We mould and assemble toys ourselves; metal parts and circuit boards come from outside shops.
We want a ready-to-fly toy quadcopter with lit rotor guards, steered by hand gestures or a remote, for children of 8 and up.

1. Volume is 200,000 a year. It sells as a low-priced toy, so cost matters in every piece and every minute of assembly.
2. Size is at most 190 x 190 mm and 50 mm high. Ready to fly, it weighs at most 85 g. It carries no payload.
3. It flies for 5.4 minutes (0.09 h) of lively indoor play, at a mean draw of no more than 19 W. It still climbs when the pack is down to 3.5 V.
4. The pack is unplugged and charged on our existing USB charger: one 3.7 V lithium cell, BT2.0 connector, two contacts at 2 mm, 9 A continuous. The battery cover needs a screwdriver, and nothing loose comes off with it.
5. It notices a hand or a wall on any of its four sides and the ground below, and holds its height by itself.
6. The guards glow blue outward. No lead lies where a child can pull it in play.
7. A guard takes 30 N against a wall, and a foot takes 10 N sideways. In a fall from an 850 mm table the pack may press on its cover with 40 N, and must stay in.
8. One button switches it on and off; a knock or the ceiling must not. If a rotor jams, all four stop within half a second. The remote can stop it too.
9. It works with our 2.4 GHz controllers over 30 m.
10. It must pass EN 71 and EN 62115.
11. The owner can change a propeller with a screwdriver, and our service bench can change a motor.
12. We have no plastic-welding equipment, and can accept only one mould with side slides.

## Design

**Lift from one small cell**

Energy comes first. 19 W for 0.09 h is 1.7 Wh. A 550 mAh cell holds 2.0 Wh at 3.7 V, and 85 % of that is just enough. At 400 mAh I would have 1.3 Wh, which fails. The 550 mAh cell weighs 14 g and measures 8.5 x 20 x 42 mm with its protection board. I expect the whole aircraft to weigh about 70 g, but size the drives for 76 g: 0.75 N, or 0.19 N a rotor.

Large, slow rotors use the least power, because the ideal hover power is inversely proportional to diameter. Propellers of 68.6 mm need about 3.4 W for the four; 45 mm ones would need 5.2 W, and the flight time would shrink in step. Guards of 94 mm would still fit the 190 mm limit, but they lengthen every ring and spoke. I settle on guards of 84.5 mm at a pitch of 85.5 mm, which makes the plan 170 mm.

Such a rotor is too heavy a load for a small motor's own shaft. My estimate for hover is 9,400 rpm and 1.78 mN·m. A 7 x 16 mm coreless motor that runs free at 60,000 rpm on 3.7 V gives 0.59 mN·m per ampere. Driven directly it would draw 3 A and burn 0.45 x 3² = 4 W in its winding. Through 11 and 30 teeth an ampere gives 1.25 mN·m after losses, so hover takes 1.4 A and the winding loses 0.9 W. One open spur stage is therefore worth its five extra pieces a corner.

Each propeller has three wide, cambered blades. I estimate 1.2 N from the four at 12,000 rpm on a full cell, 1.6 times the weight. At 3.7 V it is 1.4 times, and at 3.5 V 1.3 times. These figures need a thrust stand. Two propellers are the mirror image of the other two, so that their torques cancel.

**Two shells that hold a gear mesh**

The guards must be hollow for the lights, and the spokes hollow for the motor leads. Four separate lit rings on a central body would add four structural joints in the path of every knock against a wall. I use two large mouldings that meet at z = 25, measured from the floor. The upper one is all rings, spokes, gear cups and deck, open downward, so its mould pulls straight. The lower one closes these channels and carries the motor tubes, feet and battery box. Its motor vents need four slides, and it is the one mould that has any.

Both are translucent polypropylene, which passes the light and bends before it breaks. Between its two outer spokes a ring spans 68 mm. As a simply supported beam under 30 N it sees 30 x 68 / 4 = 510 N·mm on about 24 mm³, or 21 MPa, where PP yields near 30.

Motor bore and rotor bearings stand side by side in the lower shell, so one moulding sets the 6.15 mm between gear centres. With module 0.3 and 0.11 mm of backlash the mesh runs free until the centres are 0.11 / (2 tan 20°) = 0.15 mm too close. Swelling of the nylon wheel takes about 0.03 of that. The pinion is acetal, pressed on the motor shaft.

The rotor turns on a headed steel shaft in two brass bushes. A 30 N blow at the top of the propeller hub has a lever of 10.4 mm to the shaft's 1.6 mm seat: 312 N·mm on 0.40 mm³ is about 780 MPa. That calls for boron steel hardened to 38 HRC, which yields near 1,050. Cold heading forms head and steps with little waste at 800,000 a year; the bushes are turned from bar.

Snap hooks would save screws, but their undercuts need slides in a second mould or openings through the lit walls, and they can spring open in a crash. Welding is ruled out. So 28 screws close the seam from below: four at the deck, three at each pod and three at each ring. Ten newtons on a foot, 24 mm below the seam, load the inboard pod screw with 10 x 24 / 18.9 = 13 N. At the top of the vents the leg sees 10 x 14.8 = 148 N·mm on about 50 mm³, or 3 MPa, far below the yield of PP.

**Battery, button and senses**

The motor tubes run down into the feet, and the cell lies between them with its cover 13 mm above the floor. The polycarbonate cover hooks over a ledge in front and takes one captive M2 screw behind, into a brass insert, since it is opened at every charge. With 40 N spread over the pad its 1.5 mm plate sees about 28 MPa. A fall may bring 75 N, and 28 x 75 / 40 = 53 MPa: too much for ABS, which yields near 40, but not for polycarbonate, which yields near 60. A foam pad holds the cell and lets it swell. The board's battery socket hangs on a 35 mm lead, so the plug is joined outside the bay and then stowed behind a fence.

The button works a 4 N switch. All four rotors together push with 1.2 N at most, so a ceiling cannot press it, and the processor ignores any press shorter than 1 s. A hard thumb bottoms the switch after 0.15 mm and bends the board a little; at 0.5 mm it lands on the shell, which takes the rest.

For sensing, a receiver on every side would mean four receivers with three leads each. I put one emitter on each side, lit in turn, one more looking down, and a single receiver under the belly. Its lens stands 1.3 mm lower than the cover's plate and can catch echoes from all sides. Black hoods keep stray light out of the translucent shell. A barometer under open-cell foam holds the height.

The board lies above the cell. A shunt for each motor lets the processor hold it to 2.5 A and stop all four when one stays blocked for 0.3 s. The motor connectors are rated 3 A. Motor leads run in the inboard spokes, strip and sensor leads under the deck, and the aerial, a quarter wave of wire, under the front bridge. On each leg a duct closes the motor's lead slot down to the foot; if it ended halfway up, about 9 mm of the leads would lie bare. Plugs cost more than soldered leads, but they are quick on the bench, and only the receiver's three leads must be unsoldered to take the board out.

**Assembly and service**

Bushes go into the lower shell, then the motors with their pinions, then the shafts from below and the gears from above. Board, receiver, light strips and hooded emitters follow, and the leads are pressed into combs. Button and canopy are fitted to the upper shell, which is lowered over the gearing and screwed from below. Propellers, pack and cover come last. A propeller comes off with one screw. To change a motor, the bench takes off the propellers, lifts the upper shell and pushes the shaft out with a pin through the propeller screw's pilot.

**Check against the brief**

- Size: met, 170 x 170 x 42.3 mm, or 42.7 mm high with the button at the top of its float. Mass: estimated at about 70 g without grilles, with 76 g allowed for; whether it keeps to 85 g with them isn't shown, and has to be worked out from the finished model and weighed.
- Flight time: at an estimated mean of 5 A, or 18.5 W, 0.55 x 0.85 / 5 = 0.094 h, or 5.6 minutes. The margin is thin, and the grilles named below are likely to use it up; to be tested with them. Climb at 3.5 V: to be tested.
- Charger connector, cover screw, propeller and motor change: met. Enclosed leads: met; at the legs they reach down to 7.6 mm above the floor, and the duct is closed down to 7.3 mm.
- Current: 8.1 A at full thrust on 3.7 V is within the connector's 9 A. A full cell gives 9.6 A, and four motors at their limit draw 10.3 A; both are allowed only in bursts.
- Sensing, height hold, glow and 30 m of radio: to be tested.
- Guard, foot and cover loads: the sums above hold for the pieces named; spokes, screws and joints are to be tested. In the 850 mm fall the cover's plate stays below yield by the sum above; the hold of its tab is to be tested in that fall before release.
- Button: met against the ceiling; knocks to be tested. Jam stop: the drive is cut after 0.3 s, which leaves 0.2 s for the rotors to run down without brakes. That time has to be worked out and tested, and the cut set earlier, or braking added, if it is too short. Remote stop: to be tested.
- EN 71 and EN 62115: missed with open blades, which a child's finger can reach; to be tested once they have grilles.
- No welding, one mould with slides: met. Cost: not costed; pieces, moulds and assembly minutes have to be priced at 200,000 a year before release.

Some weak spots remain, and all of them stay open. The blade tips run just above the guards' rims, so the guards keep off walls, 7.9 mm away, but not fingers from above. Hover uses nearly all of the motor's rated 1.45 A, and lively flight exceeds it at times. The closed ducts leave the motors less air, so their cooling is to be tested in lively flight; if they overheat, a larger motor is needed. A 30 N blow on a hub brings the PP round the upper bush close to yield, so the upper grille must keep such blows off the hub. A fall from 850 mm gives the cell 0.12 J, and I estimate 50 to 75 N on the cover, more than the 40 N asked; it then bows, and its tab may draw back by 0.7 to 1.4 of its 1.9 mm lap; should it slip in the test, the plate must be made stiffer. And 28 seam screws are a lot of labour for a cheap toy; if their price is too high, the seam must do with fewer.

**Open blades**

The model that follows has no grilles yet, and this holds up its release. Each rotor needs a grille above and below that stops a child's finger, the upper one screwed on so that the propeller can still be changed. Their mass and lost thrust have to be worked out, as they shorten the flight.

design.py (build123d, millimetres) builds the pieces and their assembly, and ends with product, the parts list, where each made piece names the folder of its shop programs. Its other words: bodies: what moves as one, the first standing still; joins: how the copies of a body hold; joints: a tree, each at 0 in the pose drawn; flexible: thin and springy; stops: copies that meet at the end of a range; couples: gears, screws, belts and cables; followers: pushed along until they touch; cables: drawn only; order: each copy with the way it comes from, and how far; show: about six seconds of the product at work; yearly: how many are made in a year; spec: the ratings, loads, sizes and flows of such a product; turn: leaves its place by turning; drives: what moves each axis; balances: it walks, flies, swims or balances. Part 1 of 2:

FILE: design.py
"""Ring-guard toy quadcopter: four geared rotors in lit guards, a flight board and a lithium cell."""
import functools
import math

from build123d import *

# Shell pieces are built where they stand: x right, y forward, feet on z = 0.

# Layout
ROTOR_PITCH = 85.5
ARM = ROTOR_PITCH / math.sqrt(2)  # centre to rotor axis
CORNERS = {"front right": 45, "front left": 135, "rear left": 225, "rear right": 315}
BLADE_ANGLES = (90, 17, 102, 85)
SEAM = 25  # where the two frames meet
WALL = 0.9
PLATE = 0.8
PLATE_TOP = SEAM + PLATE
PLAY = 0.15  # between the two frames
LEAD_IN, LEAD_IN_H = 0.3, 0.7  # at the mouths of the channels
GRIP, CRUSH = 0.03, 0.1  # a moulded press seat is so much tighter all round, and at its three flats or ribs
DRAFT = 1
LEAN = math.tan(math.radians(DRAFT))

# Ring guards
RING_OUT, RING_IN = 42.25, 36.75
RING_MID = (RING_OUT + RING_IN) / 2
RING_TOP, RING_SHOULDER = 34, 32.1
CROWN_IN, CROWN_OUT = 38.2, 40.2
RING_BLEND, SPOKE_BLEND, CUP_BLEND = 1, 0.8, 0.4
DIMPLE_D, DIMPLE_DEPTH = 1.5, 0.15
RING_SCREW_R, RING_BOSS_D, RING_PILOT_TOP = 39.9, 2.5, 31  # holds the ring's floor on the outward diagonal

# Spokes
SPOKE_ANGLES = (60, 180, 300)  # from the outward diagonal
SPOKE_TOP, SPOKE_BEVEL = 30, 1.4
SPOKE_W_POD, SPOKE_W_RING = 5.3, 6.2
SPOKE_SCREW_R = 34  # its pilot shows on top of each outer spoke
SPOKE_BOSS_D = 2.9
POD_BOSS_D, POD_WELL, POD_PILOT_TOP = 3, 3.1, 29.5  # a screw under the root of each outer spoke
LUG_TOP, LUG_END = SEAM + 1.2, 18  # the pod hangs on three lugs, one under each spoke
LUG_SCREW_R, LUG_SCREW_SIDE, LUG_BOSS_D = 15.4, 0.5, 2.4  # the inboard screw stands aside for the motor's leads
GUIDE_PITCH, COMB_RADII, COMB_L, COMB_TOP = 4.2, (24, 31), 1.6, 28.5  # these keep the leads in place while the frames close

# Gearing
MODULE, PRESSURE_ANGLE, SHIFT = 0.3, 20, 0.35
PINION_THINNING, GEAR_THINNING = 0.03, 0.08  # together the backlash
DEDENDUM = 1.55  # in modules; the roots are round, and leave the nylon wheel room to swell
PINION_TEETH, GEAR_TEETH = 11, 30
CENTRES = MODULE * (PINION_TEETH + GEAR_TEETH) / 2
PINION_Z, PINION_FACE = 27.9, 3
GEAR_Z, GEAR_FACE = 27.6, 2
GEAR_HUB_D, GEAR_HUB_H, GEAR_BORE = 3.6, 0.7, 1.52
GATE_R, GATE_WELL_D, GATE_WELL_DEPTH, GATE_COUNT = 2.9, 1.6, 0.4, 3  # sunk under the web, off the hub's running face
POST_D, POST_FLATS, POST_TOP = 3.4, 2.9, 35.9  # the flats carry the torque, so the screw only holds the propeller down

# Gear cups and motor pods
CUP_R, LOBE_R, CUP_WALL = 7, 4.85, 1.5
CUP_TOP, CUP_SHOULDER, CUP_BEVEL = 31.5, 30, 0.8
MOTOR_TOP = 26.2  # the can stands on a ledge
CUP_FLOOR = MOTOR_TOP + 0.2  # its underside keeps the motor from rising
PINION_HOLE, GEAR_HOLE = 4.8, 9.9  # the upper frame lifts off over the gearing
BOWL_Z = 22
TUBE_R, TUBE_Z, TUBE_ROUND = 4.7, 6.3, 1.2
FOOT_R, FOOT_ROUND = 3.25, 1.2
SLOT_W, SLOT_Z0, SLOT_Z1, SLOT_PITCH = 1.4, 10, 15.8, 4
DUCT_W, DUCT_REACH, DUCT_Z, DUCT_ROUND = 3.9, 7.5, 6.4, 1.2  # closes the lead slot down to the foot
LEAD_SLOT_Z = 7.3
TOWER_D, TOWER_TOP, TOWER_BASE_D = 4.8, 27.1, 6.1

# Rotor shaft and bushes
BUSH_BORE, BUSH_SEAT, BUSH_GRIP, BUSH_L = 2, 3, 0.08, 1.8  # knurled outside, greased inside
BUSH_FLANGE_D, BUSH_FLANGE = 3.5, 0.4
BUSH_RECESS = 1
END_PLAY = 0.2
SHAFT_D, SHAFT_HEAD_D, SHAFT_HEAD = 1.94, 3.1, 0.6
SEAT_D, SEAT_L = 1.6, 3.6  # 30 N against the hub bends it with 780 MPa; at 38 HRC it yields at 1050
SHAFT_Z = BOWL_Z + BUSH_RECESS - BUSH_FLANGE - END_PLAY + (GEAR_Z - TOWER_TOP - BUSH_FLANGE)
JOURNAL_L = GEAR_Z - SHAFT_Z

# Propeller
PROP_R = 34.3
HUB_R, HUB_Z, HUB_TOP = 2.55, 30.5, 38
HUB_WAIST = 34.5  # the hub tapers below it
HUB_RECESS_D, HUB_FLOOR = 3.3, 0.9
BLADE_ROOT_X, TIP_R = 1.4, 1.7
LEADING_Y = (-1.8, -2.7)  # at the root and the tip
TRAILING_Y = (10, 2.7)  # the same for the line of the trailing edge
ROOT_CUT = ((BLADE_ROOT_X, 1.9), (3.8, 2.8))
CORNER_X = 9.7  # where the chord is widest
BLADE_ROWS = ((1.1, 37.2, 32), (11, 37.1, 32.7), (23, 36.7, 33.5), (35, 36.3, 34.5))  # x, height of the leading and the trailing edge
BLADE_T, BLADE_EDGE, CAMBER, BLADE_MARGIN = 0.9, 0.5, 0.09, 0.3  # the blade is hollow underneath

# Deck, bridges and plinth
DECK_TOP, BRIDGE_END = 31.9, 57
PORT_D, PORT_Z = 5.1, 28.4
PLINTH_ARC, PLINTH_TIP_R, PLINTH_SLOPE = 42.7, 2.1, 12
BODY_SCREW_R, BODY_BOSS_D, BODY_PILOT = 38, 3.6, 1.35
SMALL_BOSS_D, SMALL_PILOT, SMALL_CLEAR = 3.2, 1.1, 1.6  # for 1.4 mm screws
BODY_CLEAR, HEAD_WELL = 1.9, 3.6  # for 1.7 mm screws

# Canopy
CANOPY_TOP, CANOPY_SKIRT, CANOPY_WALL = 41, 36.3, 1
CANOPY_BASE, CANOPY_CROWN = 22.7, 16.4  # centre to the four flat facets
CANOPY_BASE_ARC, CANOPY_CROWN_ARC = 43.6, 47.3  # about the rotor axes
CANOPY_SCREW_X, PEG_Y, PEG_D = 11, 12, 1.6
BUTTON_Y, BUTTON_D, BUTTON_RIM, BUTTON_DOME = -9, 6.4, 0.9, 0.4
BUTTON_PLAY, SLIT = 0.3, 0.4  # round the button, and beside its tail
TAIL_W, TAIL_L = 3.4, 6.5  # a tail between the slits keeps the button from turning
BUTTON_FLANGE_D, BUTTON_WALL, BUTTON_FLOAT = 8.6, 1.1, 0.35  # it lies on the switch, with its flange so far under the roof
BUTTON_STOP, STOP_BLADE_W = 0.5, 4.6  # after so much travel a blade under the button lands on the plinth
PLUNGER_D, PLUNGER_HOLE = 1.8, 2
STOP_RIB_T, STOP_RIB_Z, STOP_RIB_PITCH = 0.8, 31.2, 6  # under the plinth

# Belly
BOX_W, BOX_FRONT, BOX_REAR, BOX_Z = 31, 24.5, -23.5, 14.8
BOX_ARC, BOX_R, BOX_REAR_R, BOX_BLEND = RING_IN + 0.2, 6, 3, 0.4  # its corners follow the rings
BAY_TOP, BAY_FRONT = 24.1, 20.2
ROOF_TOP = BAY_TOP + PLATE
EYE_W, EYE_END, EYE_X, EYE_R = 8.2, 23.7, 19.9, 1.5  # the receiver's housing
DOOR_Z, DOOR_T, DOOR_INSET, DOOR_BLEND = 14.6, 1.5, 0.4, 1
DOOR_SCREW_Y, DOOR_BOSS_D, DOOR_LUG_Z = -25.6, 6, 12.8
DOOR_WEB_W, DOOR_WEB_L = 15, 8
DOOR_SEAT_Z, DOOR_WELL, DOOR_LIP, DOOR_LIP_D, DOOR_CLEAR = 14, 3.7, 0.8, 1.7, 2.3  # the thread is driven through the lip once, and stays behind it
DOOR_SCREW_D, DOOR_SCREW_L, DOOR_THREAD_L, DOOR_NECK_D, DOOR_HEAD_D, DOOR_HEAD = 2, 6, 2.4, 1.4, 3.5, 1.3  # captive M2 screw
SPIGOT_D, INSERT_D, INSERT_L, INSERT_Z = 4.1, 3, 3, 17.8  # the door is opened for every charge; its spigot bears on the insert
LEDGE_Y, LEDGE_T = 21.5, 1.2  # the floor of the box's nose; the door's tab lies on it and swings about its edge
DOOR_TAB_W, DOOR_TAB_T, DOOR_TAB_LAP, DOOR_PLAY = 14, 1.2, 1.9, 0.2
KEEL_Z, KEEL_START, KEEL_W, KEEL_END_W = 22, 13, 14, 4.6
COLLAR_D, COLLAR_BORE = 5.4, 4  # round each frame screw; above the floor it locates the boss and keeps leads off it

# Light strips
STRIP_R, STRIP_T, STRIP_H = 38, 0.3, 5
STRIP_FROM, STRIP_TO = 22, 326  # degrees from the inward diagonal
LED_COUNT, LED_FIRST, LED_STEP = 8, 54, 36
LED_SIZE = (0.8, 3.5, 2.8)
RAIL_H, RAIL_GAP = 0.9, 3  # a strip springs outward against a rail, which stiffens the floor and ends so many degrees short of the screw
TAB_H, TAB_ARC = 2.9, 4
KEEPER_ANGLES = (90, 150, 210, 270)  # ribs that hold a strip down

# Infrared emitters and their hoods
EMITTER_D, EMITTER_L, EMITTER_FLANGE_D, EMITTER_FLANGE, EMITTER_PITCH = 3, 5.2, 3.8, 1, 2.54  # T-1 package
HOOD_D, HOOD_L, HOOD_MOUTH, HOOD_END = 5, 5.5, 2.6, 56.8
EAR_W, EAR_H, EAR_T, EAR_BACK = 7, 3, 1, 1.9
EMITTER_LEG, HOOD_GRIP = 4, 0.3
DOWN_EMITTER_Z = KEEL_Z + WALL + EMITTER_FLANGE
RECEIVER_SIZE, RECEIVER_LENS_R, RECEIVER_NOSE, RECEIVER_PITCH = (6.95, 5, 2.8), 2, 2.7, 2.54  # Minicast package; the nose reaches so far past the lens's axis
RECEIVER_Z, RECEIVER_PIN_X = 13.8, 13.5  # its lens stands lower than the door and sees the echo from all four sides
SHELF_Z, SHELF_X = RECEIVER_Z + RECEIVER_SIZE[2], 15  # the receiver's back lies on a shelf in its housing, and its leads pass inboard of it

# Flight board
BOARD_Z, BOARD_T, BOARD_HALF = 26.4, 0.8, 18
BOARD_TOP = BOARD_Z + BOARD_T
BOARD_SCREW_R, BOARD_EAR = 26, 4.8
BOARD_SCREWS = [(BOARD_SCREW_R, 0), (0, BOARD_SCREW_R), (-BOARD_SCREW_R, 0), (0, -BOARD_SCREW_R)]
SOCKET_U, SOCKET_STEP, SOCKET_PITCH = 13.4, 7.2, 1.25  # PicoBlade 53048, pin row from the centre
SOCKET_SIZE, SOCKET_BACK = (5.5, 4.25, 3.5), 1.05
PLUG_SIZE, PLUG_OUT = (3.4, 3.3, 2.3), 1.3
SOCKET_ROW = {"infrared": -SOCKET_STEP, "light": SOCKET_STEP}
MOTOR_SOCKET_MOUTH, MOTOR_PITCH = 17.6, 1.5  # Pico-Lock 504050, between the two
MOTOR_SOCKET_SIZE, MOTOR_PLUG_SIZE = (6.1, 6.75, 2), (4.2, 4.6, 1.3)
POWER_PAD_PITCH, POWER_PITCH = 2.7, 2  # where the battery lead is soldered, and its BT2.0 connector
POWER_SIZE, POWER_PLUG_SIZE, POWER_PLUG_OUT = (5.9, 4.5, 7), (4.8, 3.3, 4.8), 6
SWITCH_SIZE, SWITCH_H, SWITCH_STEM, SWITCH_TRAVEL = (4.2, 3.2, 1.6), 2.5, (3, 2.1), 0.15  # C&K PTS810
BARO_AT, BARO_SIZE, FOAM_SIZE = (0, -19.2), (2.5, 2, 0.95), (4.5, 4, 3)
AERIAL_AT = (2.4, 19.2)
PILOT_AT, PILOT_D, PILOT_TOP = (0, -13.6), 2.8, 29.7  # the sprue's stub, which also locates the board
REST_W = 5.4  # a rib through it bears the board near the switch
PILOT_HOLE, POWER_HOLE, LEG_HOLE, WIRE_HOLE, SOCKET_HOLE = 2.9, 1.2, 0.9, 0.8, 0.5

# Motor and battery
MOTOR_D, MOTOR_L, MOTOR_SHAFT, MOTOR_SHAFT_OUT, MOTOR_NOSE = 7, 16, 1, 5, 2.5
MOTOR_RIB = 0.8  # three straight crush ribs stand in the drafted bore
MOTOR_LIMIT = 2.5  # the amperes to which the board holds a motor
CELL_SIZE, CELL_BOARD = (20, 40, 8.5), (16, 2, 6)  # size 852040, and the protection board taped to its rear end
CELL_X, CELL_PLAY, CELL_RIB_PITCH, CELL_RIB_Z = 1.6, 0.4, 22, 16.8
CELL_Y = BAY_FRONT - CELL_PLAY - CELL_SIZE[1] / 2
FENCE_X, FENCE_L = CELL_X - CELL_SIZE[0] / 2 - CELL_PLAY - PLATE / 2, 32  # parts the cell from the channel where plug and leads are stowed
CHANNEL_X = (FENCE_X - PLATE / 2 + WALL - BOX_W / 2) / 2
POWER_Y, LOOP_Y = -2, 13  # the mouth of the stowed socket, and the loop of its lead
PAD_SIZE, PAD_CORNER = (16, 30, 1.5), 1  # squeezed to 1, which leaves the cell room to swell
LEAD_D, SIGNAL_LEAD_D, POWER_LEAD_D = 0.8, 0.6, 1.1  # AWG 26, 32 and 22, thin walled

UP = (Align.CENTER, Align.CENTER, Align.MIN)
DOWN = (Align.CENTER, Align.CENTER, Align.MAX)


def level(z):
    return Plane.XY.offset(z)


def facing(turn, distance):
    """An upright plane that looks outward at that angle from +x."""
    return Plane(Rot(0, 0, turn) * Plane.YZ.offset(distance).location)


def rotor_axes():
    """The four rotor axes, with x pointing outward along the diagonal."""
    return PolarLocations(ARM, 4, 45)


def turned(profile, arc=360, start=0):
    """A ring from an outline of (radius, z) points."""
    with BuildPart() as ring:
        with BuildSketch(Plane.XZ.rotated((0, 0, start))):
            Polygon(*profile, align=None)
        revolve(axis=Axis.Z, revolution_arc=arc)
    return ring.part


def band(r0, r1, z0, z1, arc=360, start=0):
    return turned([(r0, z0), (r1, z0), (r1, z1), (r0, z1)], arc, start)


def post(d, z0, z1, draft=DRAFT):
    """A round boss or hole, d across at z0, that narrows by the draft toward z1."""
    narrow = d / 2 - abs(z1 - z0) * math.tan(math.radians(draft))
    return turned([(0, z0), (d / 2, z0), (narrow, z1), (0, z1)])


def block(x, y, z0, z1, length, width, draft=DRAFT):
    """A rectangular rib or pocket that narrows by the draft from z0 toward z1."""
    with BuildPart() as rib:
        with BuildSketch(level(z0)):
            with Locations((x, y)):
                Rectangle(length, width)
        extrude(amount=z1 - z0, taper=draft)
    return rib.part


def egg(inset, z):
    """Outline of a gear cup round the rotor axis and the motor axis."""
    big, small = CUP_R - inset, LOBE_R - inset
    c = -(big - small) / CENTRES
    s = math.sqrt(1 - c * c)
    with BuildSketch(level(z)) as outline:
        with BuildLine():
            wheel = ThreePointArc((big * c, -big * s), (big, 0), (big * c, big * s))
            lobe = ThreePointArc((small * c - CENTRES, small * s), (-small - CENTRES, 0), (small * c - CENTRES, -small * s))
            Line(wheel @ 1, lobe @ 0)
            Line(lobe @ 1, wheel @ 0)
        make_face()
    return outline.sketch


def cross(end, radius, z):
    """The four-armed area between the rings."""
    with BuildSketch(level(z)) as outline:
        Rectangle(2 * end, 2 * end)
        with rotor_axes():
            Circle(radius, mode=Mode.SUBTRACT)
    return outline.sketch


def star(inset, z):
    """Outline of the plinth."""
    flank = PLINTH_ARC + PLINTH_TIP_R
    tip = ROTOR_PITCH / 2 - math.sqrt(flank ** 2 - (ROTOR_PITCH / 2) ** 2)
    centre = Vector(tip, 0)
    touch = centre + (Vector(ROTOR_PITCH / 2, ROTOR_PITCH / 2) - centre).normalized() * (PLINTH_TIP_R - inset)
    waist = (ARM - PLINTH_ARC - inset) / math.sqrt(2)
    with BuildSketch(level(z)) as outline:
        with BuildLine():
            for turn in range(0, 360, 90):
                spin = lambda x, y: Vector(x, y).rotate(Axis.Z, turn)
                ThreePointArc(spin(touch.X, -touch.Y), spin(tip + PLINTH_TIP_R - inset, 0), spin(touch.X, touch.Y))
                ThreePointArc(spin(touch.X, touch.Y), spin(waist, waist), spin(touch.Y, touch.X))
        make_face()
    return outline.sketch


def spoke_width(r):
    return SPOKE_W_POD + (SPOKE_W_RING - SPOKE_W_POD) * (r - CUP_R) / (RING_IN - CUP_R)


def mouth(inset):
    """How far a channel's mouth is opened out, and the height at which its wall begins."""
    return (LEAD_IN, SEAM + LEAD_IN_H) if inset else (0, SEAM)


def spoke(r0, r1, inset=0.0):
    """A bevelled spoke along x, or with an inset the channel in it."""
    flare, foot = mouth(inset)
    with BuildPart() as bar:
        for r in (r0, r1):
            half, top = spoke_width(r) / 2 - inset, SPOKE_TOP - inset
            bevel = SPOKE_BEVEL - inset * 0.6
            neck = half - (top - bevel - SEAM) * LEAN
            side = [*([(half + flare, SEAM)] if inset else []), (half, foot), (neck, top - bevel), (neck - bevel, top)]
            with BuildSketch(Plane.YZ.offset(r)):
                Polygon(*side, *((-v, z) for v, z in side[::-1]), align=None)
                if not inset:
                    fillet([v for v in vertices() if v.Y > SEAM + 1], SPOKE_BLEND)
        loft(ruled=True)
    return bar.part


def cup_reach(angle):
    """How far the cup's outside lies from the rotor axis along a spoke."""
    return CENTRES + LOBE_R if angle == 180 else CUP_R


def ring(inset=0.0):
    """A guard ring with blended bevels, or with an inset the channel in it."""
    inner, outer = RING_IN + inset, RING_OUT - inset
    shoulder, top, corner = RING_SHOULDER - inset * 0.4, RING_TOP - inset, inset * 0.45
    lean = (shoulder - SEAM) * LEAN
    flare, foot = mouth(inset)
    with BuildPart() as guard:
        with BuildSketch(Plane.XZ):
            base = [(inner - flare, SEAM), (outer + flare, SEAM)] if inset else []
            Polygon((inner, foot), *base, (outer, foot), (outer - lean, shoulder), (CROWN_OUT - corner, top), (CROWN_IN + corner, top), (inner + lean, shoulder), align=None)
            if not inset:
                fillet([v for v in vertices() if v.Y > SEAM + 1], RING_BLEND)
        revolve(axis=Axis.Z)
    return guard.part


def outer_spokes(r):
    return [Rot(0, 0, angle) * Pos(r, 0) for angle in SPOKE_ANGLES if angle != 180]


def pod_screws():
    """The three screws of a pod, about its rotor axis."""
    return [*outer_spokes(CUP_R), Pos(-LUG_SCREW_R, -LUG_SCREW_SIDE)]


def guard_screws():
    """The three screws that hold a ring's floor, 60 degrees apart."""
    return [*outer_spokes(SPOKE_SCREW_R), Pos(RING_SCREW_R, 0)]


def press_seat(d, z0, z1):
    """A bore for a smooth pin of diameter d, which crushes its three flats."""
    with BuildPart() as seat:
        with BuildSketch(level(z0)):
            Circle((d - GRIP) / 2)
            RegularPolygon((d - CRUSH) / 2, 3, major_radius=False, mode=Mode.INTERSECT)
        extrude(amount=z1 - z0)
    return seat.part


@functools.cache
def upper_skin():
    """The upper frame as seen from above, still solid."""
    with BuildPart() as cup:
        extrude(egg(0, SEAM), CUP_TOP - SEAM, taper=DRAFT)
        rim = cup.faces().sort_by(Axis.Z)[-1]
        chamfer(rim.edges(), CUP_BEVEL, CUP_TOP - CUP_SHOULDER, reference=rim)
        fillet(cup.edges().group_by(Axis.Z)[-1], CUP_BLEND)
    with BuildPart() as guard:
        add(ring())
        add(cup.part)
        for angle in SPOKE_ANGLES:
            add(spoke(cup_reach(angle) - CUP_WALL, RING_IN + WALL / 2), rotation=(0, 0, angle))
        extrude(egg(CUP_WALL, CUP_TOP), CUP_FLOOR + WALL - CUP_TOP, taper=DRAFT, mode=Mode.SUBTRACT)
        with Locations((-(CROWN_IN + CROWN_OUT) / 2, 0, RING_TOP)):
            Cylinder(DIMPLE_D / 2, DIMPLE_DEPTH, align=DOWN, mode=Mode.SUBTRACT)
    with BuildPart() as plinth:
        extrude(star(0, DECK_TOP), RING_TOP - DECK_TOP, taper=PLINTH_SLOPE)
        fillet(plinth.edges().group_by(Axis.Z)[-1], 0.5)
    with BuildPart() as skin:
        extrude(cross(BRIDGE_END, RING_MID, SEAM), DECK_TOP - SEAM, taper=DRAFT)
        with rotor_axes():
            add(guard.part)
        add(plinth.part)
    return skin.part


def upper_room():
    """The hollow of the upper frame: light channels, lead channels and the board's room."""
    with BuildPart() as guard:
        add(ring(WALL))
        extrude(egg(WALL, SEAM), CUP_FLOOR - SEAM)
        for angle in SPOKE_ANGLES:
            start = cup_reach(angle) - CUP_WALL + WALL
            add(spoke(start, RING_MID - 1, WALL), rotation=(0, 0, angle))
            with Locations(Rot(0, 0, angle) * Pos(start, 0, SEAM)):
                Box(3, spoke_width(start) - 2 * WALL - 0.1, CUP_FLOOR - SEAM, align=UP)
        for place in outer_spokes(SPOKE_SCREW_R):  # bosses for the guard screws, tied to the spoke's walls
            with BuildSketch(Plane(place * Pos(0, 0, PLATE_TOP))):
                Rectangle(WALL - 0.1, SPOKE_W_RING)
            extrude(amount=SPOKE_TOP - PLATE_TOP, taper=-DRAFT, mode=Mode.SUBTRACT)
            add(place * post(SPOKE_BOSS_D, SPOKE_TOP, PLATE_TOP), mode=Mode.SUBTRACT)
            add(place * post(SMALL_PILOT + 0.05, PLATE_TOP, SPOKE_TOP, 0.6))
        with Locations((RING_SCREW_R, 0)):  # and one tied to the ring's outer wall
            add([post(RING_BOSS_D + 0.15, RING_TOP, PLATE_TOP, 0.6), block(RING_BOSS_D / 2, 0, RING_TOP, PLATE_TOP, WALL + 0.5, RING_BOSS_D - WALL, 0.6)], mode=Mode.SUBTRACT)
            add(post(SMALL_PILOT + 0.05, PLATE_TOP, RING_PILOT_TOP, 0.6))
        for place in outer_spokes(CUP_R):  # bosses for the pod screws
            add([place * post(POD_BOSS_D, SPOKE_TOP, LUG_TOP), place * block(-CUP_WALL / 2, 0, SPOKE_TOP, LUG_TOP, CUP_WALL, SPOKE_W_POD)], mode=Mode.SUBTRACT)
        with Locations(pod_screws()[-1]):
            add([post(LUG_BOSS_D + 0.1, SPOKE_TOP, LUG_TOP), block(0, -LUG_BOSS_D / 2, SPOKE_TOP, LUG_TOP, LUG_BOSS_D - 0.6, WALL + 0.5)], mode=Mode.SUBTRACT)
        add([place * post(SMALL_PILOT + 0.05, LUG_TOP, POD_PILOT_TOP, 0.6) for place in pod_screws()])
        add([Rot(0, 0, 180 - angle) * block(RING_MID, 0, RING_TOP, PLATE_TOP + STRIP_H + 0.3, RING_OUT - RING_IN, WALL) for angle in KEEPER_ANGLES], mode=Mode.SUBTRACT)
        with Locations((0, 0, CUP_FLOOR)):
            Cylinder(GEAR_HOLE / 2, 2 * WALL, align=UP)
        with Locations((-CENTRES, 0, CUP_FLOOR)):
            Cylinder(PINION_HOLE / 2, 2 * WALL, align=UP)
    with BuildPart() as port:  # for a sensor hood, open below
        with BuildSketch(facing(0, BRIDGE_END - 2 * WALL)):
            with Locations((0, PORT_Z)):
                Circle(PORT_D / 2)
            Polygon((-PORT_D / 2 - 0.06, SEAM), (PORT_D / 2 + 0.06, SEAM), (PORT_D / 2, PORT_Z), (-PORT_D / 2, PORT_Z), align=None)
        extrude(amount=3 * WALL)
    with BuildPart() as middle:
        extrude(cross(BRIDGE_END - WALL, RING_MID, SEAM), DECK_TOP - WALL - SEAM, taper=DRAFT)
        extrude(star(WALL, DECK_TOP - WALL), RING_TOP - DECK_TOP, taper=PLINTH_SLOPE)
        for x, y, d in ((CANOPY_SCREW_X, 0, SMALL_CLEAR), (-CANOPY_SCREW_X, 0, SMALL_CLEAR), (0, PEG_Y, PEG_D + 0.2), (0, BUTTON_Y, PLUNGER_HOLE)):
            with Locations((x, y, RING_TOP)):
                Cylinder(d / 2, 3 * WALL)
        add([block(0, BUTTON_Y + side * STOP_RIB_PITCH / 2, RING_TOP, STOP_RIB_Z, 2 * CANOPY_BASE, STOP_RIB_T) for side in (-1, 1)], mode=Mode.SUBTRACT)
        with PolarLocations(0, 4):
            add(port.part)
    with BuildPart() as boss:
        add(post(BODY_BOSS_D + 0.2, DECK_TOP, PLATE_TOP))
        add(post(BODY_PILOT + 0.08, PLATE_TOP, DECK_TOP - 1.1), mode=Mode.SUBTRACT)
    with BuildPart() as room:
        add([middle.part, *(place * guard.part for place in rotor_axes().locations)])
        with PolarLocations(BODY_SCREW_R, 4):
            add(boss.part, mode=Mode.SUBTRACT)
    return room.part


def make_upper_frame():
    with BuildPart() as frame:
        add(upper_skin())
        add(upper_room(), mode=Mode.SUBTRACT)
    return frame.part


def box_outline(inset, z, rear=BOX_REAR, front=BOX_FRONT):
    """Outline of the battery box, or of what lies between rear and front."""
    with BuildSketch(level(z)) as outline:
        with Locations((0, (BOX_FRONT + BOX_REAR) / 2)):
            Rectangle(BOX_W - 2 * inset, BOX_FRONT - BOX_REAR - 2 * inset)
        with rotor_axes():
            Circle(BOX_ARC + inset, mode=Mode.SUBTRACT)
        fillet([v for row in vertices().group_by(Axis.Y)[1:] for v in row], BOX_R - inset)
        fillet(vertices().group_by(Axis.Y)[0], BOX_REAR_R - inset)
        with Locations((0, (front + rear) / 2)):
            Rectangle(2 * BOX_W, front - rear, mode=Mode.INTERSECT)
    return outline.sketch


def keel_outline(turn, start, end, inset, z):
    """A tapering stiffener under one arm of the deck."""
    half = lambda r: (KEEL_W + (KEEL_END_W - KEEL_W) * (r - KEEL_START) / (BODY_SCREW_R - KEEL_START)) / 2 - inset
    with BuildSketch(level(z).rotated((0, 0, turn))) as outline:
        Polygon((start, -half(start)), (end, -half(end)), (end, half(end)), (start, half(start)), align=None)
    return outline.sketch


def eye_outline(inset, z):
    """Outline of the receiver's housing, which reaches into the bay and locates the cell there."""
    start = CELL_X + CELL_SIZE[0] / 2 + CELL_PLAY
    with BuildSketch(level(z)) as outline:
        with Locations(((start + EYE_END) / 2, 0)):
            RectangleRounded(EYE_END - start - 2 * inset, EYE_W - 2 * inset, EYE_R - inset)
    return outline.sketch


def vent_slots(turn, reach=TUBE_R + 1):
    """The two vents of the motor on that diagonal."""
    with BuildPart() as slots:
        with BuildSketch(facing(turn, ARM - CENTRES)):
            with Locations(*((side * SLOT_PITCH / 2, (SLOT_Z0 + SLOT_Z1) / 2) for side in (-1, 1))):
                SlotOverall(SLOT_Z1 - SLOT_Z0, SLOT_W, rotation=90)
        extrude(amount=reach)
    return slots.part


@functools.cache
def lower_skin():
    """The lower frame as seen from below: pods, feet, keels and the open battery bay."""
    with BuildPart() as leg:
        with BuildSketch(Plane.XZ):
            narrow = (BOWL_Z - TUBE_Z) * LEAN * 0.6
            Polygon((0, 0), (FOOT_R - TUBE_Z * LEAN, 0), (FOOT_R, TUBE_Z), (TUBE_R - narrow, TUBE_Z), (TUBE_R, BOWL_Z), (0, BOWL_Z), align=None)
            fillet([v for v in vertices() if v.Y < 1 and v.X > 1], FOOT_ROUND)
            fillet([v for v in vertices() if abs(v.Y - TUBE_Z) < 0.1 and v.X > FOOT_R + 0.5], TUBE_ROUND)
        revolve(axis=Axis.Z)
    with BuildPart() as duct:
        add(block(-DUCT_REACH / 2, 0, SEAM, DUCT_Z, DUCT_REACH, DUCT_W, 0.6))
        fillet(duct.edges().filter_by(Axis.Y).group_by(Axis.Z)[0].sort_by(Axis.X)[0], DUCT_ROUND)
    with BuildPart() as pod:
        extrude(egg(0, SEAM), BOWL_Z - SEAM, taper=DRAFT)
        with Locations((-CENTRES, 0)):
            add([leg.part, duct.part])
        add([place * post(POD_WELL, BOWL_Z, SEAM) for place in outer_spokes(CUP_R)], mode=Mode.SUBTRACT)
        recess = BUSH_FLANGE_D / 2 + 0.1  # runs down the tube as a flute, for the lower bush and the shaft to pass
        add(turned([(0, TUBE_Z), (recess + 0.15, TUBE_Z), (recess, BOWL_Z + BUSH_RECESS), (0, BOWL_Z + BUSH_RECESS)]), mode=Mode.SUBTRACT)
    with BuildPart() as bay:
        extrude(box_outline(WALL, BOX_Z, front=BAY_FRONT), BAY_TOP - BOX_Z, taper=DRAFT)
        add(block(0, LEDGE_Y - DOOR_TAB_LAP / 2, BOX_Z, DOOR_Z + DOOR_TAB_T + DOOR_PLAY + 0.1, DOOR_TAB_W + 2 * DOOR_PLAY, DOOR_TAB_LAP, 0))  # the way in for the door's tab
        side = CELL_X + CELL_SIZE[0] / 2 + CELL_PLAY
        add([block((side + BOX_W / 2) / 2, hand * CELL_RIB_PITCH / 2, BAY_TOP, CELL_RIB_Z, BOX_W / 2 - side, 1) for hand in (1, -1)], mode=Mode.SUBTRACT)
        add(block(FENCE_X, 0, BAY_TOP, BOX_Z, PLATE + 0.1, FENCE_L, 0.6), mode=Mode.SUBTRACT)
    with BuildPart() as eye:
        extrude(eye_outline(0, BOX_Z), SEAM - BOX_Z, taper=-0.6)
        fillet(eye.edges().group_by(Axis.Z)[0], BOX_BLEND)
    with BuildPart() as nose:
        extrude(box_outline(0, BOX_Z), DOOR_Z - LEDGE_T - BOX_Z)
        fillet(nose.edges().group_by(Axis.Z)[0], DOOR_BLEND)
        split(bisect_by=Plane.XZ.offset(-LEDGE_Y), keep=Keep.BOTTOM)
    with BuildPart() as skin:
        extrude(box_outline(0, BOX_Z), SEAM - BOX_Z, taper=-DRAFT)
        add(nose.part)
        for turn in range(0, 360, 90):
            extrude(keel_outline(turn, KEEL_START, BODY_SCREW_R, 0, SEAM), KEEL_Z - SEAM, taper=DRAFT)
        with PolarLocations(BODY_SCREW_R, 4):
            add(post(COLLAR_D, SEAM, KEEL_Z))
            add(post(HEAD_WELL, KEEL_Z, SEAM), mode=Mode.SUBTRACT)
        with Locations((0, DOOR_SCREW_Y)):
            add(post(DOOR_BOSS_D + 0.3, SEAM, BOX_Z))
            seat = SPIGOT_D / 2 + PLAY
            add(turned([(0, BOX_Z), (seat + LEAD_IN, BOX_Z), (seat, BOX_Z + LEAD_IN), (seat - 0.05, INSERT_Z), (0, INSERT_Z)]), mode=Mode.SUBTRACT)
            add(post(INSERT_D, INSERT_Z, INSERT_Z + INSERT_L + 0.8, 0.6), mode=Mode.SUBTRACT)
        add(bay.part, mode=Mode.SUBTRACT)
        add(eye.part)
        extrude(eye_outline(WALL, SHELF_Z), BOX_Z - SHELF_Z, taper=-DRAFT, mode=Mode.SUBTRACT)  # the receiver's pocket
        with rotor_axes():
            add(pod.part)
    return skin.part


def lower_plate():
    """The floor that closes the rings, spokes and deck, with all that stands on it."""
    inset = WALL + PLAY

    def floor(angle, r1):
        r0 = cup_reach(angle) - (WALL - 0.1 if angle == 180 else CUP_WALL)
        h0, h1 = spoke_width(r0) / 2 - inset, spoke_width(r1) / 2 - inset
        return (r0, -h0), (r1, -h1), (r1, h1), (r0, h0)

    back, top = STRIP_R + STRIP_T, PLATE_TOP + TAB_H
    with BuildPart() as tab:
        add(block(back + WALL / 2, 0, PLATE_TOP, top, WALL, back * math.radians(TAB_ARC)))
        chamfer(tab.edges().group_by(Axis.Z)[-1].sort_by(Axis.X)[0], LEAD_IN)
    with BuildPart() as guard:
        with BuildSketch(level(SEAM)):  # over the wells of the pod screws
            with Locations(*outer_spokes(CUP_R)):
                Circle(POD_WELL / 2 + WALL - 0.1)
            Circle(CUP_R - inset, mode=Mode.INTERSECT)
        extrude(amount=LUG_TOP - SEAM)
        with BuildSketch(level(SEAM)):
            Circle(RING_OUT - inset)
            Circle(RING_IN + inset, mode=Mode.SUBTRACT)
            for angle in SPOKE_ANGLES:
                Polygon(*floor(angle, RING_MID), align=None, rotation=angle)
        extrude(amount=PLATE)
        with BuildSketch(level(PLATE_TOP)):  # the pod's lugs
            for angle in SPOKE_ANGLES:
                Polygon(*floor(angle, LUG_END if angle == 180 else CUP_R + POD_WELL), align=None, rotation=angle)
        extrude(amount=LUG_TOP - PLATE_TOP)
        guide_w = LUG_BOSS_D - 0.1
        add([block(side * GUIDE_PITCH / 2 - LUG_SCREW_R, -LUG_SCREW_SIDE + 0.05, LUG_TOP, COMB_TOP, PLATE, guide_w) for side in (-1, 1)])
        add([block(-r, side * (LEAD_D + PLATE) / 2, PLATE_TOP, COMB_TOP, COMB_L, PLATE) for r in COMB_RADII for side in (-1, 1)])
        rail = PLATE_TOP + RAIL_H
        for start, end in ((STRIP_FROM, 180 - RAIL_GAP), (180 + RAIL_GAP, STRIP_TO)):
            add(turned([(back + 0.05, PLATE_TOP), (back + WALL + 0.1, PLATE_TOP), (back + WALL + 0.05, rail), (back + 0.1, rail)], end - start, 180 - end))
        between = [LED_FIRST + (i - 0.5) * LED_STEP for i in range(LED_COUNT + 1) if i != LED_COUNT // 2]
        for angle in (STRIP_FROM + TAB_ARC / 2, *between, *(180 + side * (RAIL_GAP + TAB_ARC / 2) for side in (-1, 1))):
            add(tab.part, rotation=(0, 0, 180 - angle))
        add([place * band(0, SMALL_CLEAR / 2, SEAM, LUG_TOP) for place in pod_screws() + guard_screws()], mode=Mode.SUBTRACT)
    with BuildPart() as saddles:  # under and behind a sensor hood
        with Locations((BRIDGE_END - inset - 0.05, 0, SEAM)):
            Box(inset, PORT_D - 0.2, 1.7, align=(Align.MIN, Align.CENTER, Align.MIN))
        with Locations((HOOD_END - EAR_BACK - 0.1, 0, PLATE_TOP)):
            Box(PLATE, EAR_W, PORT_Z - PLATE_TOP, align=(Align.MAX, Align.CENTER, Align.MIN))
        with Locations((BRIDGE_END, 0, PORT_Z)):
            Cylinder(HOOD_D / 2, 2 * HOOD_L, rotation=(0, 90, 0), mode=Mode.SUBTRACT)
    with BuildPart() as plate:
        extrude(cross(BRIDGE_END - inset, RING_MID, SEAM), PLATE)
        with rotor_axes():
            add(guard.part)
        with PolarLocations(0, 4):
            add(saddles.part)
        with PolarLocations(BODY_SCREW_R, 4):
            add(turned([(COLLAR_BORE / 2, PLATE_TOP), (COLLAR_D / 2, PLATE_TOP), (COLLAR_D / 2 - 0.05, top), (COLLAR_BORE / 2 + 0.25, top), (COLLAR_BORE / 2 + 0.05, top - LEAD_IN_H)]))
    return plate.part


def lower_room():
    """What is hollowed from above: motor bores, lead slots, troughs and the well under the board."""
    motor_z, slot_w, duct = MOTOR_TOP - MOTOR_L, 2 * LEAD_D + 0.7, DUCT_REACH - WALL
    bore, foot = (MOTOR_D - CRUSH) / 2, FOOT_R - WALL
    with BuildPart() as bowl:
        add(post(2 * (CUP_R - WALL), SEAM, BOWL_Z + WALL))
        with Locations((-CENTRES, 0)):
            add(post(2 * (bore + WALL) + 0.4, BOWL_Z, SEAM), mode=Mode.SUBTRACT)
        add([post(TOWER_BASE_D, BOWL_Z, BOWL_Z + BUSH_RECESS + WALL), post(TOWER_D, BOWL_Z, SEAM)], mode=Mode.SUBTRACT)
        add([place * post(POD_WELL + 2 * WALL, BOWL_Z, SEAM) for place in outer_spokes(CUP_R)], mode=Mode.SUBTRACT)
    with BuildPart() as pod:
        with Locations((-CENTRES, 0)):
            add(turned([(0, WALL), (foot - 0.3, WALL), (foot - 0.12, WALL + 0.4), (foot, LEAD_SLOT_Z), (bore - 0.55, LEAD_SLOT_Z), (bore - 0.5, motor_z), (bore + 0.1, motor_z), (bore + 0.25, SEAM), (0, SEAM)]))
            add(block(0, 0, SEAM, motor_z, 2 * (bore + 0.2), SLOT_PITCH - SLOT_W + 0.5, 0.55))  # blunts the edges of the lead slot and the vents
            with PolarLocations(bore + 0.2, 3):
                add(block(0, 0, motor_z, SEAM - 0.2, 1, MOTOR_RIB, 0.6), mode=Mode.SUBTRACT)
            add(turned([(0, motor_z), (bore, motor_z), (bore, SEAM - 1), (bore + 0.22, SEAM - 0.2), (0, SEAM - 0.2)]))  # the ribs' straight crests and their lead-in
            add(block(-duct / 2, 0, LUG_TOP, LEAD_SLOT_Z, duct, slot_w, 0.5))
            add(block(-duct / 2, slot_w / 2, LUG_TOP, SEAM, duct, slot_w, 0.5))  # the leads leave the duct to one side
        add(bowl.part)
    with BuildPart() as well:
        extrude(box_outline(WALL, PLATE_TOP, front=BAY_FRONT), ROOF_TOP - PLATE_TOP)
        with rotor_axes():
            Cylinder(RING_IN + 2 * WALL + PLAY, RING_TOP, align=UP, mode=Mode.SUBTRACT)
        for turn in (0, 180):  # over the side walls, for the pins of the sockets
            extrude(keel_outline(turn, KEEL_START, BOX_W / 2 + WALL, WALL + 0.1, PLATE_TOP), ROOF_TOP - PLATE_TOP)
    with BuildPart() as room:
        add(well.part)
        with BuildSketch(level(DOOR_Z)):  # in the nose, over the ledge
            add(box_outline(WALL, 0, rear=LEDGE_Y))
            fillet(vertices().group_by(Axis.Y)[0], 0.5)
        extrude(amount=PLATE_TOP - DOOR_Z, taper=-0.6)
        with Locations((CHANNEL_X, 0, PLATE_TOP)):  # the battery socket is threaded through here
            Box(POWER_SIZE[1] + 0.1, POWER_SIZE[0] + 0.5, PLATE_TOP - BAY_TOP, align=DOWN)
        for turn, start in ((0, BOX_W / 2 + 0.2), (90, BOX_FRONT + 0.2), (180, BOX_W / 2 + 0.2), (270, -BOX_REAR - 0.2)):
            extrude(keel_outline(turn, start, BODY_SCREW_R - COLLAR_D / 2 - 0.5, WALL, PLATE_TOP), KEEL_Z + WALL - PLATE_TOP, taper=DRAFT)
        extrude(eye_outline(WALL, SHELF_Z), PLATE_TOP - SHELF_Z, taper=-0.6)
        add(block((SHELF_X + EYE_END) / 2, 0, SHELF_Z, SHELF_Z + WALL, EYE_END - SHELF_X, EYE_W), mode=Mode.SUBTRACT)  # leaves the receiver's shelf
        with Locations((-EYE_X, 0, KEEL_Z)):
            Cylinder(EMITTER_D / 2 + 0.1, WALL, align=UP)
        with rotor_axes():
            add(pod.part)
    return room.part


def bush_bore():
    """A seat for a bush at each end of a bearing tower, and a collar between them where the two core pins meet."""
    low, seat = BOWL_Z + BUSH_RECESS, BUSH_SEAT / 2
    half = [(seat + 0.15, 0), (seat, 0.15), (seat, BUSH_L + 0.1), (seat - 0.2, BUSH_L + 0.1)]
    return turned([(0, low), *((r, low + z) for r, z in half), *((r, TOWER_TOP - z) for r, z in half[::-1]), (0, TOWER_TOP)])


def make_lower_frame():
    with BuildPart() as frame:
        add([lower_skin(), lower_plate()])
        add(lower_room(), mode=Mode.SUBTRACT)
        radius = lambda z: TOWER_D / 2 - (z - BOWL_Z) * LEAN
        tower = turned([(0, SEAM), (radius(SEAM), SEAM), (radius(TOWER_TOP - 0.2), TOWER_TOP - 0.2), (radius(TOWER_TOP) - 0.2, TOWER_TOP), (0, TOWER_TOP)])
        add([*(place * tower for place in rotor_axes().locations), *(Pos(at) * post(SMALL_BOSS_D + 0.1, KEEL_Z + WALL, BOARD_Z) for at in BOARD_SCREWS),
             block(*PILOT_AT, ROOF_TOP, BOARD_Z, REST_W, PLATE), Pos(PILOT_AT) * post(PILOT_D, ROOF_TOP, PILOT_TOP)])  # bearing towers; the board's bosses, rest and pilot
        holes = [place * bush_bore() for place in rotor_axes().locations]
        holes += [place * band(0, BODY_CLEAR / 2, SEAM, PLATE_TOP) for place in PolarLocations(BODY_SCREW_R, 4).locations]
        holes += [Pos(at) * post(SMALL_PILOT + 0.05, BOARD_Z, KEEL_Z + 0.7, 0.6) for at in BOARD_SCREWS]
        add(holes + [vent_slots(turn) for turn in CORNERS.values()], mode=Mode.SUBTRACT)
    return frame.part


def canopy_body(inset=0.0):
    """Four flat facets and four hollow ones, on a low skirt."""
    top, rise = CANOPY_TOP - inset, CANOPY_TOP - CANOPY_SKIRT

    def flank(base, crown, inward):
        slope = (crown - base) / rise
        at = lambda z: base + slope * (z - CANOPY_SKIRT) + inward * inset * math.hypot(1, slope)
        knee = CANOPY_SKIRT - inset * (math.hypot(1, slope) - 1) / abs(slope)
        return [(at(knee) - inward * (knee - RING_TOP) * LEAN, RING_TOP), (at(knee), knee), (at(top), top)]

    flat, hollow = flank(CANOPY_BASE, CANOPY_CROWN, -1), flank(CANOPY_BASE_ARC, CANOPY_CROWN_ARC, 1)
    with BuildPart() as body:
        for half, z in flat:
            with BuildSketch(level(z)):
                Rectangle(2 * half, 2 * half)
        loft(ruled=True)
        with rotor_axes():
            add(turned([(0, RING_TOP), *hollow, (0, top)]), mode=Mode.SUBTRACT)
    return body.part


@functools.cache
def canopy_skin():
    with BuildPart() as skin:
        add(canopy_body())
        fillet(skin.edges().group_by(Axis.Z)[-1], 0.4)
    return skin.part


def make_canopy():
    roof = CANOPY_TOP - CANOPY_WALL
    with BuildPart() as canopy:
        add(canopy_skin())
        add(canopy_body(CANOPY_WALL), mode=Mode.SUBTRACT)
        with BuildSketch(level(roof)):  # the keyhole for the button and its tail
            with Locations((0, BUTTON_Y)):
                Circle(BUTTON_D / 2 + BUTTON_PLAY)
                Rectangle(TAIL_W + 2 * SLIT, TAIL_L + BUTTON_PLAY, align=(Align.CENTER, Align.MAX))
        extrude(amount=CANOPY_WALL, mode=Mode.SUBTRACT)
        with Locations((0, PEG_Y)):
            add(post(PEG_D + 0.2, roof, RING_TOP - 1.4))
        with GridLocations(2 * CANOPY_SCREW_X, 0, 2, 1):
            add(post(SMALL_BOSS_D + 0.1, roof, RING_TOP))
            add(post(SMALL_PILOT + 0.1, RING_TOP, roof - 0.3), mode=Mode.SUBTRACT)
    return canopy.part

def make_button_cap():
    """The canopy's top lies on z = 0; the plunger reaches down to the switch."""
    shoulder, crown = -CANOPY_WALL - BUTTON_FLOAT, BUTTON_RIM + BUTTON_DOME
    foot, hollow = shoulder - BUTTON_WALL, BUTTON_RIM - BUTTON_WALL + 0.2
    with BuildPart() as cap:
        with BuildSketch(Plane.XZ):
            with BuildLine():
                Polyline((0, crown), (0, foot), (BUTTON_FLANGE_D / 2, foot), (BUTTON_FLANGE_D / 2, shoulder), (BUTTON_D / 2, shoulder), (BUTTON_D / 2, BUTTON_RIM))
                TangentArc((0, crown), (BUTTON_D / 2, BUTTON_RIM), tangent=(1, 0))
            make_face()
        revolve(axis=Axis.Z)
        add(block(0, -TAIL_L / 2, shoulder, 0, TAIL_W, TAIL_L))
        add(post(BUTTON_D - 2 * BUTTON_WALL, foot, hollow), mode=Mode.SUBTRACT)
        add(post(PLUNGER_D, hollow, BOARD_TOP + SWITCH_H - CANOPY_TOP, 0.6))
        add(block(0, 0, hollow, RING_TOP + BUTTON_STOP - CANOPY_TOP, STOP_BLADE_W, BUTTON_WALL + 0.2, 0.6))
    return cap.part


def make_battery_door():
    """Its tab is hooked over the ledge at the front, and it swings shut onto a captive screw at the rear.."""
    front, lip = LEDGE_Y - DOOR_PLAY, DOOR_SEAT_Z + DOOR_LIP
    with BuildPart() as web:  # as deep as the lug, whose load it spreads into the plate
        with BuildSketch(level(DOOR_Z)):
            side = [(DOOR_BOSS_D / 2 - 0.5, DOOR_SCREW_Y), (DOOR_WEB_W / 2, BOX_REAR + 1), (DOOR_WEB_W / 2, DOOR_SCREW_Y + DOOR_WEB_L)]
            Polygon(*side, *((-x, y) for x, y in side[::-1]), align=None)
            fillet(vertices().group_by(Axis.Y)[-1], 3)
        extrude(amount=DOOR_LUG_Z - DOOR_Z)
        chamfer(web.edges().group_by(Axis.Z)[0], 0.25)
    with BuildPart() as door:
        extrude(box_outline(DOOR_INSET, DOOR_Z, front=front), -DOOR_T)
        fillet(door.edges().group_by(Axis.Z)[0], DOOR_BLEND)
        add(web.part)
        lug, spigot = DOOR_BOSS_D / 2, SPIGOT_D / 2
        with Locations((0, DOOR_SCREW_Y)):
            add(turned([(0, DOOR_LUG_Z), (lug - 0.4, DOOR_LUG_Z), (lug, DOOR_LUG_Z + 0.4), (lug, DOOR_Z), (spigot + 0.4, DOOR_Z), (spigot, DOOR_Z + 0.4), (spigot - 0.05, INSERT_Z - LEAD_IN), (spigot - LEAD_IN, INSERT_Z), (0, INSERT_Z)]))
            add([band(0, DOOR_WELL / 2, DOOR_LUG_Z, DOOR_SEAT_Z), band(0, DOOR_LIP_D / 2, DOOR_SEAT_Z, lip), post(DOOR_CLEAR, INSERT_Z, lip)], mode=Mode.SUBTRACT)
        with BuildSketch(Plane.YZ):
            tip, top = LEDGE_Y + DOOR_TAB_LAP, DOOR_Z + DOOR_TAB_T
            Polygon((BAY_FRONT - 0.3, DOOR_Z), (tip - LEAD_IN, DOOR_Z), (tip, DOOR_Z + LEAD_IN), (tip, top), (BAY_FRONT + 0.3, top), align=None)
        extrude(amount=DOOR_TAB_W / 2, both=True)
    return door.part


def blade_row(x, z_lead, z_trail):
    """Leading edge, middle and trailing edge of the camber line at x, as (y, z)."""
    along = x / PROP_R
    lead = LEADING_Y[0] + (LEADING_Y[1] - LEADING_Y[0]) * along - BLADE_MARGIN
    trail = TRAILING_Y[0] + (TRAILING_Y[1] - TRAILING_Y[0]) * along + BLADE_MARGIN
    return Vector(lead, z_lead), Vector((lead + trail) / 2, (z_lead + z_trail) / 2 + CAMBER * (trail - lead)), Vector(trail, z_trail)


def make_propeller_a():
    """Turns clockwise, seen from above."""
    with BuildPart() as blade:
        for row in BLADE_ROWS:
            points, thick = blade_row(*row), (BLADE_EDGE, BLADE_T, BLADE_EDGE)
            with BuildSketch(Plane.YZ.offset(row[0])):
                with BuildLine():
                    upper = ThreePointArc(*(p + Vector(0, t / 2) for p, t in zip(points, thick)))
                    lower = ThreePointArc(*(p - Vector(0, t / 2) for p, t in zip(points, thick)))
                    Line(upper @ 0, lower @ 0)
                    Line(upper @ 1, lower @ 1)
                make_face()
        loft()
        with BuildSketch(level(HUB_Z)):
            corner = (CORNER_X, TRAILING_Y[0] + (TRAILING_Y[1] - TRAILING_Y[0]) * CORNER_X / PROP_R)
            Polygon((BLADE_ROOT_X, LEADING_Y[0]), (PROP_R, LEADING_Y[1]), (PROP_R, TRAILING_Y[1]), corner, *ROOT_CUT[::-1], align=None)
            fillet(vertices().group_by(Axis.X)[-1], TIP_R)
            fillet(vertices().sort_by(Axis.Y)[-1], 1)
            fillet(vertices().sort_by_distance(ROOT_CUT[1])[0], 4)
        extrude(amount=HUB_TOP - HUB_Z, mode=Mode.INTERSECT)
    floor = POST_TOP + HUB_FLOOR
    with BuildPart() as propeller:
        add(turned([(0, HUB_Z), (HUB_R - 0.1, HUB_Z), (HUB_R, HUB_WAIST), (HUB_R, HUB_TOP - 0.6), (HUB_R - 0.2, HUB_TOP), (0, HUB_TOP)]))
        with PolarLocations(0, 3):
            add(blade.part)
        extrude(post_outline(-0.04, GEAR_Z + GEAR_HUB_H + GEAR_FACE), POST_TOP - GEAR_Z - GEAR_HUB_H - GEAR_FACE, taper=0.5, mode=Mode.SUBTRACT)
        add(turned([(0, POST_TOP), (SMALL_CLEAR / 2, POST_TOP), (SMALL_CLEAR / 2, floor), (HUB_RECESS_D / 2, floor), (HUB_RECESS_D / 2, HUB_TOP), (0, HUB_TOP)]), mode=Mode.SUBTRACT)
    return propeller.part


def make_propeller_b():
    with BuildPart() as propeller:
        add(make_propeller_a())
        mirror(about=Plane.XZ, mode=Mode.REPLACE)
    return propeller.part


def post_outline(inset, z):
    """The gear's post, whose two flats drive the propeller."""
    with BuildSketch(level(z)) as outline:
        Circle(POST_D / 2 - inset)
        Rectangle(2 * POST_D, POST_FLATS - 2 * inset, mode=Mode.INTERSECT)
    return outline.sketch


def gear_outline(teeth, shift, thinning, z):
    """Involute teeth, the first one on +x."""
    pressure, pitch = math.radians(PRESSURE_ANGLE), MODULE * teeth / 2
    base, tip, root = pitch * math.cos(pressure), pitch + MODULE * (1 + shift), pitch - MODULE * (DEDENDUM - shift)
    involute = lambda a: math.tan(a) - a
    thickness = MODULE * (math.pi / 2 + 2 * shift * math.tan(pressure)) - thinning
    half = lambda r: thickness / (2 * pitch) + involute(pressure) - involute(math.acos(base / r))
    polar = lambda r, a: (r * math.cos(a), r * math.sin(a))
    step, radii = 2 * math.pi / teeth, (base, (base + tip) / 2, tip)
    with BuildSketch(level(z)) as outline:
        with BuildLine():
            for a in (i * step for i in range(teeth)):
                ThreePointArc(*(polar(r, a - half(r)) for r in radii))
                Line(polar(tip, a - half(tip)), polar(tip, a + half(tip)))
                ThreePointArc(*(polar(r, a + half(r)) for r in radii))
                ThreePointArc(polar(base, a + half(base)), polar(root, a + step / 2), polar(base, a + step - half(base)))
        make_face()
    return outline.sketch


def make_pinion():
    with BuildPart() as pinion:
        extrude(gear_outline(PINION_TEETH, SHIFT, PINION_THINNING, 0), PINION_FACE)
        lead_in = turned([(0, 0), (MOTOR_SHAFT / 2 + 0.15, 0), (MOTOR_SHAFT / 2 - CRUSH, 0.5), (0, 0.5)])
        add([lead_in, press_seat(MOTOR_SHAFT, 0, PINION_FACE)], mode=Mode.SUBTRACT)
    return pinion.part


def make_rotor_gear():
    face, top = GEAR_HUB_H + GEAR_FACE, POST_TOP - GEAR_Z
    with BuildPart() as gear:
        Cylinder(GEAR_HUB_D / 2, GEAR_HUB_H, align=UP)
        extrude(gear_outline(GEAR_TEETH, -SHIFT, GEAR_THINNING, GEAR_HUB_H), GEAR_FACE)
        extrude(post_outline(0, face), top - face, taper=0.5)
        chamfer(gear.edges().group_by(Axis.Z)[-1], 0.2)
        with PolarLocations(GATE_R, GATE_COUNT):
            add(post(GATE_WELL_D, GEAR_HUB_H, GEAR_HUB_H + GATE_WELL_DEPTH, 20), mode=Mode.SUBTRACT)
        seat = SEAT_L + 0.3
        add(turned([(0, 0), (GEAR_BORE / 2 + 0.08, 0), (GEAR_BORE / 2, 0.3), (GEAR_BORE / 2, seat), (SMALL_PILOT / 2, seat), (SMALL_PILOT / 2, top), (0, top)]), mode=Mode.SUBTRACT)
    return gear.part


def shaft_profile():
    """Head, journal and the gear's seat; the head bears on z = 0."""
    head, journal, seat, tip = SHAFT_HEAD_D / 2, SHAFT_D / 2, SEAT_D / 2, JOURNAL_L + SEAT_L
    return [(0, -SHAFT_HEAD), (head - 0.2, -SHAFT_HEAD), (head, 0.2 - SHAFT_HEAD), (head, 0), (journal, 0), (journal, JOURNAL_L), (seat, JOURNAL_L), (seat, tip - 0.3), (seat - 0.15, tip), (0, tip)]


def make_rotor_shaft():
    with BuildPart() as shaft:
        add(turned(shaft_profile()))
    return shaft.part


def make_bush():
    """The flange's upper face lies on z = 0."""
    bore, seat, flange = BUSH_BORE / 2, (BUSH_SEAT + BUSH_GRIP) / 2, BUSH_FLANGE_D / 2
    with BuildPart() as bush:
        add(turned([(bore, -BUSH_FLANGE), (flange, -BUSH_FLANGE), (flange, 0), (seat, 0), (seat, BUSH_L - 0.2), (seat - 0.2, BUSH_L), (bore, BUSH_L)]))
    return bush.part


def make_sensor_hood():
    """Keeps an emitter's light off the receiver. Its mouth looks along +z."""
    ears = HOOD_L - EAR_BACK
    with BuildPart() as hood:
        bore = (EMITTER_D - HOOD_GRIP) / 2
        add(turned([(bore, 0), (HOOD_D / 2 - ears * LEAN, 0), (HOOD_D / 2, ears), (HOOD_D / 2, HOOD_L), (bore + 0.5, HOOD_L), (bore, HOOD_L - HOOD_MOUTH)]))
        with BuildSketch(level(ears)):
            Rectangle(EAR_H, EAR_W)
            Circle(HOOD_D / 2 - 0.3, mode=Mode.SUBTRACT)
        extrude(amount=EAR_T)
    return hood.part


def socket_pins():
    """Every lead socket's two pins, on the board."""
    return [(Rot(0, 0, turn) * Pos(SOCKET_U, v + side * SOCKET_PITCH / 2)).position for turn in CORNERS.values() for v in SOCKET_ROW.values() for side in (-1, 1)]


def board_outline():
    with BuildSketch() as outline:
        Rectangle(2 * BOARD_HALF, 2 * BOARD_HALF, rotation=45)
        for x, y in BOARD_SCREWS:
            SlotCenterPoint((x * 0.75, y * 0.75), (x, y), BOARD_EAR)
        fillet([v for v in vertices() if 20 < Vector(v).length < BOARD_SCREW_R - 1], 1)
    return outline.sketch


def make_flight_board():
    with BuildPart() as board:
        extrude(board_outline(), BOARD_T)
        pins = {PILOT_HOLE: [PILOT_AT], SMALL_CLEAR: BOARD_SCREWS, SOCKET_HOLE: socket_pins(),
                POWER_HOLE: [(CHANNEL_X + side * POWER_PAD_PITCH / 2, 0) for side in (-1, 1)], WIRE_HOLE: [AERIAL_AT],
                LEG_HOLE: [(-EYE_X, side * EMITTER_PITCH / 2) for side in (-1, 1)] + [(RECEIVER_PIN_X, i * RECEIVER_PITCH) for i in (-1, 0, 1)]}
        for d, places in pins.items():
            with Locations(*places):
                Cylinder(d / 2, BOARD_T, align=UP, mode=Mode.SUBTRACT)
    return board.part


def make_barometer_foam():
    """An open-cell block that keeps light and the rotors' draught off the barometer's port."""
    with BuildPart() as foam:
        with BuildSketch():
            RectangleRounded(*FOAM_SIZE[:2], PAD_CORNER)
        extrude(amount=FOAM_SIZE[2])
    return foam.part


def make_battery_pad():
    with BuildPart() as pad:
        with BuildSketch():
            RectangleRounded(*PAD_SIZE[:2], PAD_CORNER)
        extrude(amount=PAD_SIZE[2])
    return pad.part


# Bought parts


def make_motor_can():
    """The front face lies on z = 0."""
    with BuildPart() as can:
        Cylinder(MOTOR_D / 2, MOTOR_L, align=DOWN)
        fillet(can.edges().group_by(Axis.Z)[-1], 0.4)
        Cylinder(MOTOR_NOSE / 2, 0.5, align=UP)
        with Locations((0, 0, -MOTOR_L)):
            Cylinder(MOTOR_D / 2 - 0.5, 0.4, align=UP, mode=Mode.SUBTRACT)  # the brush cap lies inside the rim
        with Locations((0, 0, 0.5)):
            Cylinder(MOTOR_SHAFT / 2 + 0.03, MOTOR_L - 1.5, align=DOWN, mode=Mode.SUBTRACT)
    return can.part


def make_motor_shaft():
    with BuildPart() as shaft:
        with Locations((0, 0, MOTOR_SHAFT_OUT)):
            Cylinder(MOTOR_SHAFT / 2, MOTOR_SHAFT_OUT + MOTOR_L - 3, align=DOWN)
        chamfer(shaft.edges().group_by(Axis.Z)[-1], 0.1)
    return shaft.part


def make_light_strip():
    """Flexible circuit with its LEDs and their resistors, as it stands round a rotor axis."""
    with BuildPart() as strip:
        add(band(STRIP_R, STRIP_R + STRIP_T, 0, STRIP_H, STRIP_TO - STRIP_FROM, 180 - STRIP_TO))
        with Locations((0, 0, STRIP_H / 2)):
            with PolarLocations(STRIP_R + STRIP_T + LED_SIZE[0] / 2 - 0.05, LED_COUNT, 180 - LED_FIRST, -LED_COUNT * LED_STEP):
                Box(*LED_SIZE)
            with PolarLocations(STRIP_R + STRIP_T + 0.2, LED_COUNT, 180 - LED_FIRST - 6, -LED_COUNT * LED_STEP):
                Box(0.5, 1.6, 0.8)
    return strip.part


def emitter(leg):
    """The flange stands on z = 0 and the lens looks along +z."""
    with BuildPart() as led:
        Cylinder(EMITTER_D / 2, EMITTER_L, align=UP)
        fillet(led.edges().group_by(Axis.Z)[-1], EMITTER_D / 2 - 0.1)
        Cylinder(EMITTER_FLANGE_D / 2, EMITTER_FLANGE, align=UP)
        with GridLocations(0, EMITTER_PITCH, 1, 2):
            Box(0.5, 0.5, leg, align=DOWN)
    return led.part


def make_side_emitter():
    return emitter(EMITTER_LEG)
